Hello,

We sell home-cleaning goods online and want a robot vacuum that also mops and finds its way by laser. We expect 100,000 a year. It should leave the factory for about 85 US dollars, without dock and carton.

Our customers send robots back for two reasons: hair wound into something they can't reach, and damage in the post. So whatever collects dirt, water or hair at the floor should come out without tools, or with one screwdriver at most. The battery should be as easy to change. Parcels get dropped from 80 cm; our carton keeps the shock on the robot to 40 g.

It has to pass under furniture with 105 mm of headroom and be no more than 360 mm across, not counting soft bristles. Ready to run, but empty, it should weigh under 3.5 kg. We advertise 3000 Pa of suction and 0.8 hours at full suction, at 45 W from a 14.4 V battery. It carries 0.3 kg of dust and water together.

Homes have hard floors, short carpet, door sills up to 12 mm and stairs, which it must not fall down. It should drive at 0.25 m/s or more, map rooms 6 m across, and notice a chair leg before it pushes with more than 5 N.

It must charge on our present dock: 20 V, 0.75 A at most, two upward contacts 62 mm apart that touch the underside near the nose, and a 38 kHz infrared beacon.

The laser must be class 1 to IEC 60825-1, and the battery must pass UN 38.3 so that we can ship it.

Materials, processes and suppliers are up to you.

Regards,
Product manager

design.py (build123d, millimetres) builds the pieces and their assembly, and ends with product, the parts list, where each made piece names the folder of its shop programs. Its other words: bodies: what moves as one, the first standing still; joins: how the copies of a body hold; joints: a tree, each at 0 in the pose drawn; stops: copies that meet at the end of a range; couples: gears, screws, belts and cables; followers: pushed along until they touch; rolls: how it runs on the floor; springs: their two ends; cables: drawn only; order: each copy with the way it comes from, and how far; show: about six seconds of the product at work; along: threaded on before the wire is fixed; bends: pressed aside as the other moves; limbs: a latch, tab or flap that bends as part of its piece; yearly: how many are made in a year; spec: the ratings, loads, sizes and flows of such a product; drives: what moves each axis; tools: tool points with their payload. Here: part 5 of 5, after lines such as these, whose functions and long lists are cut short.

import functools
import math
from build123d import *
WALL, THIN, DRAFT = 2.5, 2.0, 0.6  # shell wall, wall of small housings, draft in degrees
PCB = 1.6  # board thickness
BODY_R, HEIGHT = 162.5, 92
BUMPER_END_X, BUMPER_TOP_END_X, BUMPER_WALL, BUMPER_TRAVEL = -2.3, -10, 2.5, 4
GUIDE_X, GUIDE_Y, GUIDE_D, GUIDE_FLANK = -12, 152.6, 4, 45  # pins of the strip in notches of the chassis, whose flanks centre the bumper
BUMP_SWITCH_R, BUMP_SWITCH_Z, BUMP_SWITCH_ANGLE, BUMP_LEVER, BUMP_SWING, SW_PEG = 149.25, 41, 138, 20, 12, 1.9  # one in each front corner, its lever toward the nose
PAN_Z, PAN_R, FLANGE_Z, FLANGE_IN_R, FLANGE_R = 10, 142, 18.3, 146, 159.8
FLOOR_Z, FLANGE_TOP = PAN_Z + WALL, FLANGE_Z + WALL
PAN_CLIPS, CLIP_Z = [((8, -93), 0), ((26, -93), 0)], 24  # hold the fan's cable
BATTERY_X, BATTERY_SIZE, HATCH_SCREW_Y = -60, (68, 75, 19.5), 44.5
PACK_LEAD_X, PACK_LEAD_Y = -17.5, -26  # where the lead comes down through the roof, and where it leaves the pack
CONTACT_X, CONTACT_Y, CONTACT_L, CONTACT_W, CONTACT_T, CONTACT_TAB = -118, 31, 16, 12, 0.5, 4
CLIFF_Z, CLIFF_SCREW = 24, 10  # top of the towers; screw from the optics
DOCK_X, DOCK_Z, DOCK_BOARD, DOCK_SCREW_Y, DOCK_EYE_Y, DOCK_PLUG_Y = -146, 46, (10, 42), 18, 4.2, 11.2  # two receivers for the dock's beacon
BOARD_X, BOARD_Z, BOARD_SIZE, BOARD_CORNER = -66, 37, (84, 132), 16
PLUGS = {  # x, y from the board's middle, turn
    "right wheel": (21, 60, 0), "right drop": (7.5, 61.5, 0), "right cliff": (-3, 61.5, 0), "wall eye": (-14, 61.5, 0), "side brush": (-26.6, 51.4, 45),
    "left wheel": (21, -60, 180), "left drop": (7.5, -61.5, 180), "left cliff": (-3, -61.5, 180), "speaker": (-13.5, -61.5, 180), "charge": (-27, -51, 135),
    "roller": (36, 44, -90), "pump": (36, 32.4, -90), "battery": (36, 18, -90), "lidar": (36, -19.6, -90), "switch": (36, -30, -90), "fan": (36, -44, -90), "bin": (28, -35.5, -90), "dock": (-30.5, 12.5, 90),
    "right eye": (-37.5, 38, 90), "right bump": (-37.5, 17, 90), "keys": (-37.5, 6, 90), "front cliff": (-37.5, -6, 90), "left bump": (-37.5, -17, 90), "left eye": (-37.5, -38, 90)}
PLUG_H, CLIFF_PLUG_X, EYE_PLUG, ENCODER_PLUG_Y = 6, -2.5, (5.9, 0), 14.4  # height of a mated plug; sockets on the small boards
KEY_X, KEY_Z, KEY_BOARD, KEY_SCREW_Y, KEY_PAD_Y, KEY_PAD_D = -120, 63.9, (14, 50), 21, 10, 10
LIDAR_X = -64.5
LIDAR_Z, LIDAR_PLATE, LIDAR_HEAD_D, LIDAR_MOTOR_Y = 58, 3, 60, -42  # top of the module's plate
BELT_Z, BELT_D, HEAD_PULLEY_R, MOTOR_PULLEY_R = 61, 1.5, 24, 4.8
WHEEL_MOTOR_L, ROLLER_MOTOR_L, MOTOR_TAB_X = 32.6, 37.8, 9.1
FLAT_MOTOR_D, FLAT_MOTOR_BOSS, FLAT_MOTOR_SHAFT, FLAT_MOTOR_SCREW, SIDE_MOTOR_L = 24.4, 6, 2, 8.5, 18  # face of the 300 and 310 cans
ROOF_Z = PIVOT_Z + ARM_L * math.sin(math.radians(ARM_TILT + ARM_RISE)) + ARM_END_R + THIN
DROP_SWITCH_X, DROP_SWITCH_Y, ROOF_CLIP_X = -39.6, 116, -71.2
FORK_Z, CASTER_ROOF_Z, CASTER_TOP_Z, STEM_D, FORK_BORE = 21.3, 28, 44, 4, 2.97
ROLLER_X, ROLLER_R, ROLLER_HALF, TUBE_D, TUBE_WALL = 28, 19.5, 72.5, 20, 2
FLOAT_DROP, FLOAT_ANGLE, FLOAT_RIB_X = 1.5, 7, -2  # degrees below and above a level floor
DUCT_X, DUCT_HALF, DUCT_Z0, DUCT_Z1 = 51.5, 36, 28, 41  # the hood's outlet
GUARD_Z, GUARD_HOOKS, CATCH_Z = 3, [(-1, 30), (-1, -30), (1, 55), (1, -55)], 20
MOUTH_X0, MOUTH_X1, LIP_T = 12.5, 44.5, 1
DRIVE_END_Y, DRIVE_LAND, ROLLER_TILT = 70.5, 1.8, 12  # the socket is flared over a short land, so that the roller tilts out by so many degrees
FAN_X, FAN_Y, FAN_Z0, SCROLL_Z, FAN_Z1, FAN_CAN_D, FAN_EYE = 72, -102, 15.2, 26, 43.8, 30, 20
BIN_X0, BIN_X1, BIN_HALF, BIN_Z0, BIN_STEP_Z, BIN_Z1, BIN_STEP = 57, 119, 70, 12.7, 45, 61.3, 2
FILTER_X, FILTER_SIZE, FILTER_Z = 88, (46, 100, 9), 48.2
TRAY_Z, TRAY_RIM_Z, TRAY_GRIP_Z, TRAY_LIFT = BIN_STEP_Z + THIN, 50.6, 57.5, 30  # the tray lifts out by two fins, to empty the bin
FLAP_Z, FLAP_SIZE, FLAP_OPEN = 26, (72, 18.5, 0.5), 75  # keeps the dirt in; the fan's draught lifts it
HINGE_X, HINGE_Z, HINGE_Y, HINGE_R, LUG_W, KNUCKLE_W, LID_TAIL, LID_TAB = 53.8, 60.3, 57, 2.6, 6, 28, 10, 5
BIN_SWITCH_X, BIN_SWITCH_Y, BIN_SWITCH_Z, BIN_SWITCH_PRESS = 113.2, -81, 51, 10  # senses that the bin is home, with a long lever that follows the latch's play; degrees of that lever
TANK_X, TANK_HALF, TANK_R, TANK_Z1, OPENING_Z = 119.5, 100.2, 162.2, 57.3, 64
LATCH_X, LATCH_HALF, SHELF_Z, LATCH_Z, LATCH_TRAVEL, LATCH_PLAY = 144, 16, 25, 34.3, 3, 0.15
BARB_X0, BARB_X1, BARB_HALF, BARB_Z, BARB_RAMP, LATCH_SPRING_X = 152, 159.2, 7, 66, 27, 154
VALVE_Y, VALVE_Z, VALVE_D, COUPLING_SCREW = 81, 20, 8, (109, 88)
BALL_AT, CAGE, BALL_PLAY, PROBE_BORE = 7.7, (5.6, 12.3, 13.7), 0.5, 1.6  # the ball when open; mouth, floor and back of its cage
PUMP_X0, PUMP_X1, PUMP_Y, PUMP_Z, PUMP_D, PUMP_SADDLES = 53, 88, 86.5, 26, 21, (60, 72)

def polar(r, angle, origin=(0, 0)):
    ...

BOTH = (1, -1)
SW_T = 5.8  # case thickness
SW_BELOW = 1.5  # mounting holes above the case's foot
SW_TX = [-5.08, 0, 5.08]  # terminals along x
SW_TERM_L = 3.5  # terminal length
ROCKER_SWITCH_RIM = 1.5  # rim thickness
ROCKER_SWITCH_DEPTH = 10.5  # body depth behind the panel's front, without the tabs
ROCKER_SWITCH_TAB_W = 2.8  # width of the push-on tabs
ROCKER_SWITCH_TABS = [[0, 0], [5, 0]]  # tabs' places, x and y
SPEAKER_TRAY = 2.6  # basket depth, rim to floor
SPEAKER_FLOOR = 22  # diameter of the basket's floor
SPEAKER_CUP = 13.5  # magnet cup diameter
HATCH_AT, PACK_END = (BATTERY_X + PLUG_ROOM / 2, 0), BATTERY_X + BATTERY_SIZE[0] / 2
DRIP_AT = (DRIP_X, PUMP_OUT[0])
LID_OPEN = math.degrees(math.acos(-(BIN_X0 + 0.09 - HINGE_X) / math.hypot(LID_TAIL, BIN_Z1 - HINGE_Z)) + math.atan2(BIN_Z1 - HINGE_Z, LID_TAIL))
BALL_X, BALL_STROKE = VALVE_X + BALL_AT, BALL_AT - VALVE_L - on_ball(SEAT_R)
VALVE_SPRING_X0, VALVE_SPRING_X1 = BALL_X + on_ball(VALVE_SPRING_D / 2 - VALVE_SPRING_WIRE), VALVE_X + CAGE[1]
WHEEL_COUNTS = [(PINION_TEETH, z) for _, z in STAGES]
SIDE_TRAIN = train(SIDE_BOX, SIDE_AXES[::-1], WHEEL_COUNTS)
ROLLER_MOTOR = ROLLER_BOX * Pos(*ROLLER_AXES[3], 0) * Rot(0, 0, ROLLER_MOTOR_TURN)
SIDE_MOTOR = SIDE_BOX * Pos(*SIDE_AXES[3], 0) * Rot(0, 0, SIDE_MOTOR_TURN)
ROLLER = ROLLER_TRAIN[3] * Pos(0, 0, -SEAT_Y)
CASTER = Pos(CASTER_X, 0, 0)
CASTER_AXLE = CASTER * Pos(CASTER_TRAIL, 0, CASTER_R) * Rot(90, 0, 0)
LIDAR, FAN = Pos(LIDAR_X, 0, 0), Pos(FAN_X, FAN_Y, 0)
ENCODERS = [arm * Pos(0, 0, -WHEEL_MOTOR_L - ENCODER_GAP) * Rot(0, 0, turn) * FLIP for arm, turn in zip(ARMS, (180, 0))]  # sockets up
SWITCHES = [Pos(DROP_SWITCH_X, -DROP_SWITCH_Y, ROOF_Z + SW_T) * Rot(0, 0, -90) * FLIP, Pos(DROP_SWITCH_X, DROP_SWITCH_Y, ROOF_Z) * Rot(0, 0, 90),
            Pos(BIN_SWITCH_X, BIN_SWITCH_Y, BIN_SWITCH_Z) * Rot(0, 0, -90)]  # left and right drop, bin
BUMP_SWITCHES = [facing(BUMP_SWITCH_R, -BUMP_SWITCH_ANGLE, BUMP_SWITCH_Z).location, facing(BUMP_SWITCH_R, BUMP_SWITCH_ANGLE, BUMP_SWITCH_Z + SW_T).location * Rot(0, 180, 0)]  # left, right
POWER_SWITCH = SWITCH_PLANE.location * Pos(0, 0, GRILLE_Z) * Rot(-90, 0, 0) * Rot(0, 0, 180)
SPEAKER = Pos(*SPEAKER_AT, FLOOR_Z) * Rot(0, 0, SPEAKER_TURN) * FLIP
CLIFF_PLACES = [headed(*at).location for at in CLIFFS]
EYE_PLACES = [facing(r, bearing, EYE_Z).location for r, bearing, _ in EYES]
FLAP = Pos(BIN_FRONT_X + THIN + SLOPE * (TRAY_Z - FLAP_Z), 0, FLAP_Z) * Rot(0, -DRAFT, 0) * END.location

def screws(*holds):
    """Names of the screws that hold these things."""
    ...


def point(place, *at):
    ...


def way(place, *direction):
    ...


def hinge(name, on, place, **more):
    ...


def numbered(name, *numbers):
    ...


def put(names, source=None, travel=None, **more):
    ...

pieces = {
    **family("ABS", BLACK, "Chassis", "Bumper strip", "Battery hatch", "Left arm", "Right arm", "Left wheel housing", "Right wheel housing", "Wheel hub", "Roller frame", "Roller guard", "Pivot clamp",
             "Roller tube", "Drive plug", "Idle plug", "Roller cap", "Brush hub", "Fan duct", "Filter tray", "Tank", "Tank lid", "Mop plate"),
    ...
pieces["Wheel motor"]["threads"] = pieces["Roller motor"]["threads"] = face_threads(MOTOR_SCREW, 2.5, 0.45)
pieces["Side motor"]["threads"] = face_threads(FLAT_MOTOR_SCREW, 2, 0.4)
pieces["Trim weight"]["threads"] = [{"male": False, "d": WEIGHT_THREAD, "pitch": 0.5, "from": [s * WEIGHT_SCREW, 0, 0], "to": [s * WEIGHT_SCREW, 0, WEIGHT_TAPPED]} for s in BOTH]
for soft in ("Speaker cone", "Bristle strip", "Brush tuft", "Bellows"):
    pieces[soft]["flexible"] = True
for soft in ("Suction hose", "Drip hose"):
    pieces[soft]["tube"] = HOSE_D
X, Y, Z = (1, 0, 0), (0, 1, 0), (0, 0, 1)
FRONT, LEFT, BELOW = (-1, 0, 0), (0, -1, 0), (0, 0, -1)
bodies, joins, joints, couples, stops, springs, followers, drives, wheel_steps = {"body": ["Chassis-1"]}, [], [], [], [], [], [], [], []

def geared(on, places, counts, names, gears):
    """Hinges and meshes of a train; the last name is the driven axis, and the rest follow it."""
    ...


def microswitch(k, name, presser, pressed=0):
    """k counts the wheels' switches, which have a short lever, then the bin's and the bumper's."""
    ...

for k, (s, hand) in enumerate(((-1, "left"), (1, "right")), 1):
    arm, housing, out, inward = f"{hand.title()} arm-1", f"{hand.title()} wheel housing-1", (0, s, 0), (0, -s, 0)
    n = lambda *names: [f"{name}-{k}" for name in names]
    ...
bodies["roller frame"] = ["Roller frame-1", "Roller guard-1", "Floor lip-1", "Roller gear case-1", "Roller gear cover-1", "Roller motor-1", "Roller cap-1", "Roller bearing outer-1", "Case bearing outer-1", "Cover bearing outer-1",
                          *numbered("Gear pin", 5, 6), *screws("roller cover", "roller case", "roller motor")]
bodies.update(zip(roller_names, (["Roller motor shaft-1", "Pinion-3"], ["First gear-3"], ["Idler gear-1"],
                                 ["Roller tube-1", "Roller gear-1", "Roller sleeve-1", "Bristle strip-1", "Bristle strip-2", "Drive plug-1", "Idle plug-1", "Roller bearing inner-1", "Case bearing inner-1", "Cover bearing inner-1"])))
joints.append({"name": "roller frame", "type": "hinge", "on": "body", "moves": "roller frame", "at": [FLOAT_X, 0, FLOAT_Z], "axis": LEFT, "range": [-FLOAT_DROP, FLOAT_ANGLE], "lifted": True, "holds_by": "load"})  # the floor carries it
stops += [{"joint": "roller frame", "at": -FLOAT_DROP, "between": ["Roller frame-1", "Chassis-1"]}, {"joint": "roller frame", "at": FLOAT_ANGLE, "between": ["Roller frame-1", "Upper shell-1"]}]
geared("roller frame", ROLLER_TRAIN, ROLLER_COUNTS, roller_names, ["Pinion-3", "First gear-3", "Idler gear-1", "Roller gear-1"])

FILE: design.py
joins += [["Roller guard-1", "Roller frame-1", "snap"], ["Floor lip-1", "Roller guard-1", "glue"], ["Pinion-3", "Roller motor shaft-1", "press"],
          *[[a, b, "press"] for a in numbered("Gear pin", 5, 6) for b in ("Roller gear case-1", "Roller gear cover-1")], ["Roller sleeve-1", "Roller tube-1", "press"], *[[a, "Roller tube-1", "glue"] for a in ("Drive plug-1", "Idle plug-1")],
          *[[a, "Roller sleeve-1", "glue"] for a in numbered("Bristle strip", 1, 2)], ["Roller bearing inner-1", "Idle plug-1", "press"], ["Roller bearing outer-1", "Roller cap-1", "press"],
          *[[f"{name} bearing {ring}-1", seat, "press"] for name in ("Case", "Cover") for ring, seat in (("inner", "Roller gear-1"), ("outer", f"Roller gear {name.lower()}-1"))]]

# Side brush
side_names = ["side rotor", "side first gear", "side second gear", "side brush"]
tufts = numbered("Brush tuft", 1, 2, 3)
bodies.update(zip(side_names, (["Side motor shaft-1", "Side pinion-1"], ["First gear-4"], ["Second gear-3"], ["Brush gear-1", "Brush hub-1", *tufts, *screws("brush")])))
geared("body", SIDE_TRAIN, WHEEL_COUNTS, side_names, ["Side pinion-1", "First gear-4", "Second gear-3", "Brush gear-1"])
joins += [["Side pinion-1", "Side motor shaft-1", "press"], *[[a, b, "press"] for a in numbered("Gear pin", 7, 8) for b in ("Side gear case-1", "Side gear cover-1")], *[[a, "Brush hub-1", "glue"] for a in tufts]]

# Caster, lidar, fan and power switch
bodies.update({"caster": ["Caster fork-1", "Caster stem-1", "Caster pin-1"], "caster wheel": ["Caster wheel-1"], "lidar": ["Lidar head-1"], "lidar rotor": ["Lidar pulley-1"], "fan": ["Fan impeller-1"], "power switch": ["Power rocker-1"]})
joints += [hinge("caster", "body", CASTER * Pos(0, 0, CASTER_ROOF_Z)), hinge("caster wheel", "caster", CASTER_AXLE), hinge("lidar", "body", LIDAR * Pos(0, 0, BELT_Z)), hinge("lidar rotor", "body", LIDAR * Pos(0, LIDAR_MOTOR_Y, BELT_Z)),
           hinge("fan", "body", FAN * Pos(0, 0, SCROLL_Z)), hinge("power switch", "body", POWER_SWITCH * Pos(0, 0, ROCKER_SWITCH_RIM / 2) * Rot(-90, 0, 0), range=[0, 22], holds_by=["Power rocker-1", "Power switch-1"])]
couples.append({"follows": "lidar rotor", "drive": "lidar", "between": ["Lidar pulley-1", "Lidar head-1"], "belt": "Lidar belt-1"})
joins += [["Caster stem-1", "Caster fork-1", "press"], ["Caster pin-1", "Caster fork-1", "press"], ["Power switch-1", "Chassis-1", "snap"]]
drives += [{"joint": "roller", "by": ["Roller motor-1", "Roller motor shaft-1"], "rated": 0.055, "peak": 0.12, "speed": 6000}, {"joint": "side brush", "by": ["Side motor-1", "Side motor shaft-1"], "rated": 0.035, "peak": 0.17, "speed": 780},
           {"joint": "lidar", "by": ["Lidar motor-1", "Lidar pulley-1"], "rated": 0.003, "peak": 0.012, "speed": 1980}, {"joint": "fan", "by": ["Fan-1", "Fan impeller-1"], "rated": 0.006, "peak": 0.01, "speed": 180000}]

# Bumper
bodies["bumper"] = ["Bumper-1", "Bumper window-1", "Bumper strip-1", *screws("strip")]
joints.append({"name": "bumper", "type": "slide", "on": "body", "moves": "bumper", "at": [GUIDE_X, 0, FLANGE_Z], "axis": X, "range": [0, BUMPER_TRAVEL]})
stops += [{"joint": "bumper", "at": at, "between": ["Bumper strip-1", "Chassis-1"]} for at in (0, BUMPER_TRAVEL)]
bump_steps = microswitch(4, "left bump switch", "Bumper-1") + microswitch(5, "right bump switch", "Bumper-1")

# Bin and tank come out together
bodies.update({"cassette": ["Dust bin-1", "Inlet flap-1", "Hinge pin-1", "Hinge pin-2", "Tank-1", "Tank lid-1", "Filler plug-1", "Tank valve-1", "Valve spring-1", "Latch spring-1", *screws("bin")],
               "latch": ["Latch-1"], "valve": ["Valve ball-1"], "bin lid": ["Bin lid-1", "Lid seal-1"], "filter tray": ["Filter tray-1", "Tray seal-1", "Foam filter-1", "Filter-1", "Filter seal-1"]})
PULL_OUT, LID_UP = 125, 100
bin_switch_steps = microswitch(3, "bin switch", "Tank-1", BIN_SWITCH_PRESS)
joints += [{"name": "cassette", "type": "slide", "on": "body", "moves": "cassette", "at": [FILTER_X, 0, BIN_Z0], "axis": X, "range": [0, PULL_OUT], "comes_out": True, "after": {"latch": LATCH_TRAVEL}, "holds_by": ["Latch-1", "Upper shell-1"]},
           {"name": "latch", "type": "slide", "on": "cassette", "moves": "latch", "at": [LATCH_SPRING_X, 0, LATCH_Z], "axis": BELOW, "range": [0, LATCH_TRAVEL]},
           {"name": "valve", "type": "slide", "on": "cassette", "moves": "valve", "at": [BALL_X, VALVE_Y, VALVE_Z], "axis": FRONT, "range": [-BALL_PLAY, round(BALL_STROKE, 2)]},
           {"name": "bin lid", "type": "hinge", "on": "cassette", "moves": "bin lid", "at": [HINGE_X, 0, HINGE_Z], "axis": LEFT, "range": [0, round(LID_OPEN)], "after": {"latch": LATCH_TRAVEL, "cassette": PULL_OUT}, "holds_by": ["Lid seal-1", "Dust bin-1"]},
           {"name": "filter tray", "type": "slide", "on": "cassette", "moves": "filter tray", "at": [FILTER_X, 0, TRAY_Z], "axis": Z, "range": [0, TRAY_LIFT], "comes_out": True,
            "after": {"latch": LATCH_TRAVEL, "cassette": PULL_OUT, "bin lid": LID_UP}, "holds_by": ["Tray seal-1", "Dust bin-1"]}]
flap_root = DUCT_Z1 + 0.5 - FLAP_Z
limbs = [{"name": "inlet flap", "of": "Inlet flap-1", "box": [[-DUCT_HALF - 1, -1, -1], [DUCT_HALF + 1, flap_root, 2]], "at": point(FLAP, 0, flap_root, FLAP_SIZE[2] / 2), "axis": LEFT, "range": [0, FLAP_OPEN]}]
stops += [{"joint": "cassette", "at": 0, "between": ["Tank-1", "Chassis-1"]}, {"joint": "latch", "at": 0, "between": ["Latch-1", "Tank lid-1"]}, {"joint": "latch", "at": LATCH_TRAVEL, "between": ["Latch-1", "Tank-1"]}, {"joint": "bin lid", "at": round(LID_OPEN), "between": ["Bin lid-1", "Dust bin-1"]},
          {"joint": "valve", "at": -BALL_PLAY, "between": ["Valve ball-1", "Tank-1"]}, {"joint": "valve", "at": round(BALL_STROKE, 2), "between": ["Valve ball-1", "Tank valve-1"]},
          {"joint": "filter tray", "at": 0, "between": ["Filter tray-1", "Dust bin-1"]}]
followers.append({"joint": "valve", "between": ["Valve ball-1", "Water coupling-1"], "toward": 1})
springs.append({"copy": "Valve spring-1", "from": ["valve", [VALVE_SPRING_X0, VALVE_Y, VALVE_Z]], "to": ["cassette", [VALVE_SPRING_X1, VALVE_Y, VALVE_Z]]})
springs.append({"copy": "Latch spring-1", "from": ["cassette", [LATCH_SPRING_X, 0, SHELF_Z]], "to": ["latch", [LATCH_SPRING_X, 0, LATCH_Z]]})
# The tank's lid is welded by ultrasound; its energy director is not drawn
joins += [["Tank lid-1", "Tank-1", "weld"], ["Filler plug-1", "Tank lid-1", "press"], ["Tank valve-1", "Tank-1", "press"], ["Lid seal-1", "Bin lid-1", "glue"], ["Tray seal-1", "Filter tray-1", "glue"], ["Foam filter-1", "Filter tray-1", "rests"], ["Filter seal-1", "Filter-1", "glue"],
          ["Filter seal-1", "Filter tray-1", "press"], ["Inlet flap-1", "Dust bin-1", "glue"], *[[a, "Dust bin-1", "press"] for a in numbered("Hinge pin", 1, 2)]]

# What is fast to the body
joins += [["Top panel-1", "Upper shell-1", "glue"], ["Turret disc-1", "Turret cover-1", "glue"], ["Switch cover-1", "Upper shell-1", "press"], ["Bumper window-1", "Bumper-1", "glue"], ["Battery pad-1", "Chassis-1", "glue"],
          *[[a, "Chassis-1", "stake"] for a in numbered("Charging contact", 1, 2)], *[[a, "Chassis-1", "glue"] for a in numbered("Cliff lens", 1, 2, 3)], ["Speaker gasket-1", "Chassis-1", "glue"],
          *[[a, "Key board-1", "glue"] for a in numbered("Key pad", 1, 2)], ["Fan pad-1", "Chassis-1", "glue"], ["Fan pad-2", "Fan duct-1", "glue"], ["Duct gasket-1", "Fan duct-1", "glue"],
          ["Pump sleeve-1", "Pump-1", "press"], ["Suction hose-1", "Pump-1", "press"], ["Suction hose-1", "Water coupling-1", "press"], ["Drip hose-1", "Pump-1", "press"], ["Drip hose-1", "Chassis-1", "press"],
          ["Bellows-1", "Chassis-1", "press"], ["Channel cover-1", "Mop plate-1", "glue"], ["Mop plate-1", "Chassis-1", "snap"], *[[a, b, how] for a in numbered("Mop tape", 1, 2) for b, how in (("Mop plate-1", "glue"), ("Mop cloth-1", "sew"))]]

order = [
    put("Chassis-1"), put(numbered("Charging contact", 1, 2), BELOW, 15), put(numbered("Cliff lens", 1, 2, 3), BELOW, 20), put(numbered("Cliff board", 1, 2, 3), Z, 50), put(screws("cliff"), Z, 50), put("Battery pad-1", BELOW, 30),
    {"group": "caster", "steps": [put("Caster fork-1"), put("Caster stem-1", BELOW, 40), put("Caster wheel-1", BELOW, 25), put("Caster pin-1", Y, 25)]}, put("@caster", BELOW, 40), put("Caster washer-1", BELOW, 25), put(screws("caster"), BELOW, 25),
    put("Bumper spring-1", Z, 25), put(screws("leaf"), Z, 20), put(["Speaker-1", "Speaker cone-1", "Speaker gasket-1", "Speaker terminals-1"], Z, 20), put("Trim weight-1", Z, 45), put(screws("weight"), BELOW, 20),
    *wheel_steps,
    {"group": "side drive", "steps": [
        put("Side gear case-1"), put(numbered("Gear pin", 7, 8), BELOW, 20), put(["Side motor-1", "Side motor shaft-1"], Z, 15), put(screws("side motor"), BELOW, 20), put("Side pinion-1", BELOW, 20),
        put("Brush gear-1", BELOW, 20), put("First gear-4", BELOW, 20), put("Second gear-3", BELOW, 20), put("Side gear cover-1", BELOW, 25)]}, put("@side drive", Z, 60), put(screws("side"), Z, 40), *bump_steps,
    {"group": "roller", "steps": [
        put("Roller tube-1"), put("Roller sleeve-1", Y, 160), put(numbered("Bristle strip", 1)[0], way(ROLLER, 0, 1, 0), 25), put("Bristle strip-2", way(ROLLER, 0, -1, 0), 25), put("Drive plug-1", Y, 20), put("Idle plug-1", LEFT, 20),
        put(["Roller bearing inner-1", "Roller bearing outer-1"], LEFT, 10), put("Roller cap-1", LEFT, 12)]},
    {"group": "roller cover", "steps": [put("Roller gear cover-1"), put(["Cover bearing outer-1", "Cover bearing inner-1"], LEFT, 10)]},
    {"group": "roller module", "steps": [
        put("Roller frame-1"), put("Roller gear case-1", Y, 15), put(["Case bearing outer-1", "Case bearing inner-1"], Y, 20), put(screws("roller case"), Y, 25), put(numbered("Gear pin", 5, 6), Y, 20), put(["Roller motor-1", "Roller motor shaft-1"], path=[[0, -14, 0], [0, 0, 30]]),
        put(screws("roller motor"), Y, 20), put("Pinion-3", Y, 20), put("Roller gear-1", Y, 35), put("First gear-3", Y, 20), put("Idler gear-1", Y, 20), put("@roller cover", Y, 15), put(screws("roller cover"), Y, 15)]},
    put("Bellows-1", FRONT, 10), put("@roller module", Z, 70), put(numbered("Pivot clamp", 1, 2), (-0.5, 0, 0.85), 45), put(screws("clamp"), Z, 40),
    put("Fan pad-1", Z, 55), put(["Fan-1", "Fan impeller-1"], Z, 55),
    {"group": "duct", "steps": [put("Fan duct-1"), put("Fan pad-2", BELOW, 10), put("Duct gasket-1", Y, 10)]}, put("@duct", Z, 30), put(screws("duct"), Z, 25), *bin_switch_steps,
    {"group": "pump", "steps": [put("Pump-1"), put("Pump sleeve-1", FRONT, 35)]}, put("@pump", Z, 55), put("Water coupling-1", Z, 50), put("Pump washer-1", Z, 40), put(screws("coupling", "pump"), Z, 50), put(["Suction hose-1", "Drip hose-1"], in_place="threaded"),
    put(["Power switch-1", "Power rocker-1"], way(POWER_SWITCH, 0, 0, 1), 25), put(numbered("Eye board", 1, 2, 3), Z, 25), put("Dock board-1", Z, 25), put(screws("eye", "dock"), Z, 25), put("Main board-1", Z, 35), put(screws("board"), Z, 30),
    {"group": "lid", "steps": [put("Bin lid-1"), put("Lid seal-1", BELOW, 12)]}, {"group": "filter", "steps": [put("Filter-1"), put("Filter seal-1", BELOW, 8)]},
    {"group": "bin", "steps": [put("Dust bin-1"), put("Inlet flap-1", path=[[5, 0, 0], [0, 0, 40]])]}, {"group": "tray", "steps": [put("Filter tray-1"), put("Tray seal-1", Z, 12), put("Foam filter-1", Z, 15), put("@filter", Z, 15)]},
    {"group": "cassette", "steps": [
        put("Tank-1"), put("Valve spring-1", FRONT, 20), put("Valve ball-1", FRONT, 20), put("Tank valve-1", FRONT, 12), put("Latch spring-1", Z, 25), put("Latch-1", Z, 25), put("Tank lid-1", Z, 20), put("Filler plug-1", Z, 10), put("@bin", Z, 55), put(screws("bin"), Z, 12),
        put("@tray", Z, 25), put("@lid", Z, 15), put("Hinge pin-1", Y, 20), put("Hinge pin-2", LEFT, 20)]},
    put("@cassette", X, PULL_OUT),
    {"group": "keys", "steps": [put("Key board-1"), put(numbered("Key pad", 1, 2), Z, 10)]},
    {"group": "top", "steps": [
        put("Upper shell-1"), put(["Lidar base-1", "Lidar head-1", "Lidar motor-1", "Lidar pulley-1", "Lidar belt-1"], BELOW, 80), put(screws("lidar"), BELOW, 40), put("@keys", BELOW, 50), put(screws("keys"), BELOW, 50),
        put("Turret cover-1", Z, 30), put(screws("turret"), Z, 30), put("Turret disc-1", Z, 5), put("Switch cover-1", LEFT, 10)]},
    put("@top", Z, 70), put(screws("shell"), BELOW, 65),
    {"group": "bumper", "steps": [put("Bumper-1"), put("Bumper window-1", FRONT, 170)]}, put("@bumper", FRONT, 170), put("Bumper strip-1", BELOW, 25), put(screws("strip"), BELOW, 25),
    put("Battery-1", BELOW, 35), put("Battery hatch-1", BELOW, 15), put(screws("hatch"), BELOW, 20),
    put("@roller", turn={"at": [ROLLER_X, DRIVE_END_Y + DRIVE_LAND / 2, ROLLER_R], "axis": X, "angle": ROLLER_TILT}, path=[[0, *polar(-8, ROLLER_TILT)], [0, 0, -45]]),  # as the user puts it in
    {"group": "guard", "steps": [put("Roller guard-1"), put("Floor lip-1", BELOW, 10)]}, put("@guard", BELOW, 20),
    {"group": "brush", "steps": [put("Brush hub-1"), put(tufts, BELOW, 10)]}, put("@brush", BELOW, 15), put(screws("brush"), BELOW, 15), put("Top panel-1", Z, 30),
    {"group": "mop", "steps": [put("Mop plate-1"), put("Channel cover-1", Z, 20), put(numbered("Mop tape", 1, 2), BELOW, 5), put("Mop cloth-1", BELOW, 5)]}, put("@mop", BELOW, 30)]

# Cables. Rails:
#   +BATT 14.4 V (12 to 16.8), 3 A running, 4.4 A on carpet with a low pack and 6 A for a moment, from the pack through a 6 A fuse; VM is +BATT behind a MOSFET that the power switch turns on
#   +5V 1.2 A by a TPS54302, from VM or on the dock from DOCK, each through a diode, for lidar and amplifier; +3V3 0.5 A from +5V by an AMS1117, for controller, mapping computer with Wi-Fi, gyro and sensors
#   DOCK 20 V 0.75 A from the floor contacts through a diode to a BQ24650, which runs on the dock alone and charges +BATT at 0.6 A to 16.8 V, watching the pack's thermistor
# Loads and inputs, each on the plug of that name:
#   left and right wheel: DRV8870 bridge on VM, limited to 1 A, and two Hall signals from +3V3, 6 cores
#   roller 1 A and cut off at 2 A, side brush 0.4 A, pump 0.2 A: a low-side MOSFET and a diode each on VM, 2 cores; roller and side brush have shunts that sense a jam
#   fan: VM 1.8 A, speed and tacho lines to its own driver, 4 cores;  lidar: +5V 0.4 A, serial data to the mapping computer and motor speed, 4 cores
#   three cliff and three eye boards: +3V3, ground, emitter drive and signal, 4 cores;  keys and dock board: +3V3, ground and two outputs each
#   two drop switches, two bump switches and the bin's switch: controller inputs that stop the drives, 2 cores;  speaker: PAM8302 on +5V
#   There are no brakes; the power switch cuts VM and so all drives. The leads of lidar and keys have a loop, so that the top can be lifted to unplug them.
def wire(d, corners, colour, ends_on):
    """One strand through corners, each rounded to a little over three diameters."""
    runs = [(b - a).normalized() for a, b in zip(corners, corners[1:])]
    through = [(corners[0], runs[0])]
    for at, before, after in zip(corners[1:], runs, runs[1:]):
        back = 3.4 * d * math.tan(math.radians(before.get_angle(after)) / 2)
        through += [(at - before * back, before), (at + after * back, after)]
    through = [t for t, last in zip(through, [None] + through) if not last or (t[0] - last[0]).length > 0.8]
    if ends_on != "body":  # a free loop to what moves
        through = through[:-2]
    points = [["body", at, run] for at, run in through if (at - corners[-1]).length > 0.8] + [[ends_on, corners[-1], runs[-1]]]
    return {"d": d, "finish": f"{colour} rubber", "through": [[body, [round(v, 2) for v in at], [round(v, 3) for v in run]] for body, at, run in points]}


def pair(name, d, apex, corners, tails=((), ()), ends_on="body"):
    """Two strands side by side, up from a plug of the main board and through the corners; then each goes on through its own tail."""
    x, y, turn = PLUGS[name]
    corners = [Vector(BOARD_X + x, y, z) for z in (BOARD_Z + PCB + PLUG_H, apex)] + [Vector(*c) for c in corners]
    runs = [(b - a).normalized() for a, b in zip(corners, corners[1:])]
    aside = [Vector(*polar(d / 2 + 0.05, turn), 0)]
    for before, after in zip(runs, runs[1:] + runs[-1:]):
        aside.append(aside[-1] - before * (aside[-1].dot(before + after) / before.dot(before + after)))
    strands, tails = [[c + a * s for c, a in zip(corners, aside)] for s in BOTH], [[Vector(*c) for c in tail] for tail in tails]
    if tails[0] and (tails[0][0] - tails[1][0]).dot(aside[-1]) < 0:
        tails.reverse()
    return [wire(d, strand + tail, colour, ends_on) for strand, tail, colour in zip(strands, tails, ("black", "red"))]


def dropped(at, apex):
    return [(at[0], at[1], apex), at]


def lugs(place, *ends):
    """Tails to two terminals of a bought part, in its own coordinates."""
    return [[point(place, *at) for at in end] for end in ends]


def switch_lugs(k, straight=3.5):
    tip = -SW_BELOW - SW_TERM_L
    return lugs((SWITCHES + BUMP_SWITCHES)[k], *[[(x, tip - straight, SW_T / 2), (x, tip, SW_T / 2)] for x in SW_TX[:2]])


cliff_plugs = [point(place, CLIFF_PLUG_X, 0, CLIFF_Z + PCB + PLUG_H - 1) for place in CLIFF_PLACES]
eye_plugs = [point(place, *EYE_PLUG, PCB + PLUG_H - 1) for place in EYE_PLACES]
OVER, CLIP_LEVEL, KEY_LEVEL, BATTERY_Y = ROOF_Z + 2.5, CLIP_Z - 4, KEY_Z - PCB - 2.2, PLUGS["battery"][1]  # heights over the wheel housings, in the pan's clips and at the key board
SOLDER_X, SOLDER_Z, PACK_Z = CONTACT_X + CONTACT_L / 2 - 1.5, FLOOR_Z + CONTACT_T, PAN_Z + THIN + BATTERY_SIZE[2] / 2

cables = [
    *pair("battery", 1.8, 55, [(PACK_LEAD_X + 0.3, BATTERY_Y, 55), (PACK_LEAD_X + 0.3, BATTERY_Y, PACK_Z), (PACK_LEAD_X + 0.3, PACK_LEAD_Y, PACK_Z), (PACK_END, PACK_LEAD_Y, PACK_Z)]),  # the inline plug in the bay is not drawn
    *pair("fan", 1.8, 55, [(-13, -44, 55), (-13, -78, 42), (-13, -93, 31), (-3, -93, CLIP_LEVEL), (35, -93, CLIP_LEVEL), (47.5, FAN_Y, CLIP_LEVEL), (FAN_X - FAN_CAN_D / 2 - 3, FAN_Y, CLIP_LEVEL)]),
    *pair("switch", 1.2, OVER, [(10, -50, OVER), (34, -100, OVER), (38, -124, OVER)], [dropped(point(POWER_SWITCH, x, ROCKER_SWITCH_TAB_W / 2, -ROCKER_SWITCH_DEPTH - 4), OVER) for x, _ in ROCKER_SWITCH_TABS]),
    *pair("bin", 1.2, 50, [(-21, -35.5, 50), (-8, -38, OVER + 3.5), (30, -78.5, OVER + 3.5), (96, -78.5, OVER + 3.5)], [[(*tail[0][:2], OVER + 3.5), *tail] for tail in switch_lugs(2, 4.6)]),
    *pair("lidar", 1.4, 53, [(20, PLUGS["lidar"][1], 53), (20, 0, 53), (LIDAR_X + 30, 0, 53)]),
    *pair("pump", 1.2, 57, [(-16, 22, 57), (36, 22, 57), (36, 72, 57), (42, PUMP_Y, 50), (42, PUMP_Y, 41)], [[(x, PUMP_Y, z), (PUMP_X0 - 3, PUMP_Y, z)] for x, z in ((43.5, PUMP_Z + 6), (41.5, PUMP_Z - 6))]),
    *pair("roller", 1.5, 55, [(-20, 38, 55), (-12, 28, 53)], lugs(ROLLER_MOTOR, *[[(0, s * MOTOR_TAB_X, -ROLLER_MOTOR_L - z) for z in (14, 5)] for s in BOTH]), "roller frame"),
    *pair("side brush", 1.2, 63, [(-102, 56, 63)], [dropped(point(SIDE_MOTOR, 0, s * MOTOR_TAB_X, -SIDE_MOTOR_L - 2.5), 63) for s in BOTH]),
    *pair("speaker", 1.2, 52, [(-86, -66, 52)], [dropped(point(SPEAKER, s * SPEAKER_CUP / 10, -(SPEAKER_FLOOR + SPEAKER_CUP) / 4, -SPEAKER_TRAY - 1.3), 52) for s in BOTH]),
    *pair("charge", 1.3, 52, [(-112, -41, 52), (-112, -41, 40)], [[(SOLDER_X, -36, 33.5), (SOLDER_X, -20, 33.5), *dropped((SOLDER_X, CONTACT_Y, SOLDER_Z), 33.5)], [(SOLDER_X, -39, 30), (SOLDER_X, -CONTACT_Y, 22), (SOLDER_X, -CONTACT_Y, SOLDER_Z)]]),
    *pair("keys", 1.4, 50, [(-138, 11, 50), (-138, -2, 50), (-118, 0, 50), (-102, 0, 50), (-102, 0, KEY_LEVEL), (KEY_X + KEY_BOARD[0] / 2, 0, KEY_LEVEL)]),
    *pair("front cliff", 1.4, 52, [(-124, -9, 52), (-136, -9, 39), (cliff_plugs[0][0], -6, 38), (*cliff_plugs[0][:2], 34), cliff_plugs[0]]),
    *pair("dock", 1.4, 50, [(-118, 12.5, 50), (-134, DOCK_PLUG_Y, 59), *dropped((DOCK_X, DOCK_PLUG_Y, DOCK_Z + PCB + PLUG_H - 1), 59)]),
    *pair("wall eye", 1.4, OVER + 3, [(ROOF_CLIP_X, 92, OVER + 3), (ROOF_CLIP_X, 131, OVER + 2), (-57, 140.5, OVER + 2), *dropped(eye_plugs[2], OVER + 2)])]
for k, (s, hand) in enumerate(((-1, "left"), (1, "right"))):
    socket = [point(ENCODERS[k], 0, ENCODER_PLUG_Y + rise, PCB + 2.4) for rise in (15, 0)]
    cables += [
        *pair(f"{hand} wheel", 1.9, socket[0][2], socket, ends_on=f"{hand} arm"),
        *pair(f"{hand} drop", 1.2, OVER + 3.5, [(-60, s * 80, OVER + 3.5), (-40, s * 97, OVER + 2), (-27, s * 99, OVER), (-27, s * 105, OVER)], [[(-26.5 + 1.5 * n, tail[0][1], tail[0][2]), tail[1]] for n, tail in enumerate(switch_lugs(k))]),
        *pair(f"{hand} bump", 1.2, 52, [(-114, s * 30, 52), (-113, s * 45, 52), (-98, s * 80, 52), (-93, s * 90, BUMP_SWITCH_Z + SW_T / 2)], switch_lugs(k + 3, 5)),
        *pair(f"{hand} eye", 1.4, 58, dropped(eye_plugs[1 - k], 58)),
        *pair(f"{hand} cliff", 1.4, OVER - 1, [(-74, s * 85, OVER - 1), *dropped(cliff_plugs[2 - k], OVER - 1)])]

product = {
    "name": "Lidar robot vacuum and mop", "yearly": 100000, "pieces": pieces, "bodies": bodies, "joins": joins, "joints": joints, "stops": stops, "couples": couples, "followers": followers, "springs": springs, "drives": drives,
    "bends": [["Bumper spring-1", "Bumper-1"], ["Bellows-1", "Roller frame-1"], ["Bellows-1", "Dust bin-1"]], "limbs": limbs,
    "rolls": {"along": FRONT, "wheels": [["left wheel", "Tyre-1"], ["right wheel", "Tyre-2"], ["caster wheel", "Caster wheel-1"]]},
    "tools": [{"on": "Dust bin-1", "at": [TANK_X, 0, BIN_STEP_Z - 10], "payload_kg": 0.3}],  # dust and water
    "cables": cables, "order": order,
    "show": [{"move": {"lidar": 720, "fan": 1440, "roller": -720, "side brush": -360}, "seconds": 1, "steady": True},
             {"move": {"roll": 400, "lidar": 2520, "fan": 5040, "roller": -2520, "side brush": -1440}, "seconds": 2.5, "steady": True},
             {"move": {"bumper": BUMPER_TRAVEL, "roller frame": FLOAT_ANGLE / 2, "lidar": 2700}, "seconds": 0.3},
             {"move": {"bumper": 0, "roller frame": 0, "roll": 300, "lidar": 3240, "roller": -3240, "side brush": -1800}, "seconds": 1},
             {"move": {"latch": LATCH_TRAVEL}, "seconds": 0.3}, {"move": {"cassette": PULL_OUT}, "seconds": 0.8}, {"move": {"bin lid": LID_UP}, "seconds": 0.6}, {"move": {"filter tray": TRAY_LIFT}, "seconds": 0.5}],
    "spec": {"size": [326.5, 325, HEIGHT], "grams": 2850,
             "volts": 14.4, "watts": 45, "run_hours": 0.8,  # at full suction, 3 A
             "flows": [{"of": "air", "bar": 0.03, "in": [MOUTH_X0 + 1.5, 0, GUARD_Z + 1], "out": [FAN_X - 19.5, FAN_Y - 29, (SCROLL_Z + FAN_Z1) / 2], "open": {"inlet flap": FLAP_OPEN}, "bore": 6},
                       {"of": "water", "bar": 0.1, "in": [TANK_X + 15, 50, VALVE_Z + 10], "out": [*DRIP_AT, PAN_Z + 1], "bore": 1}]}}
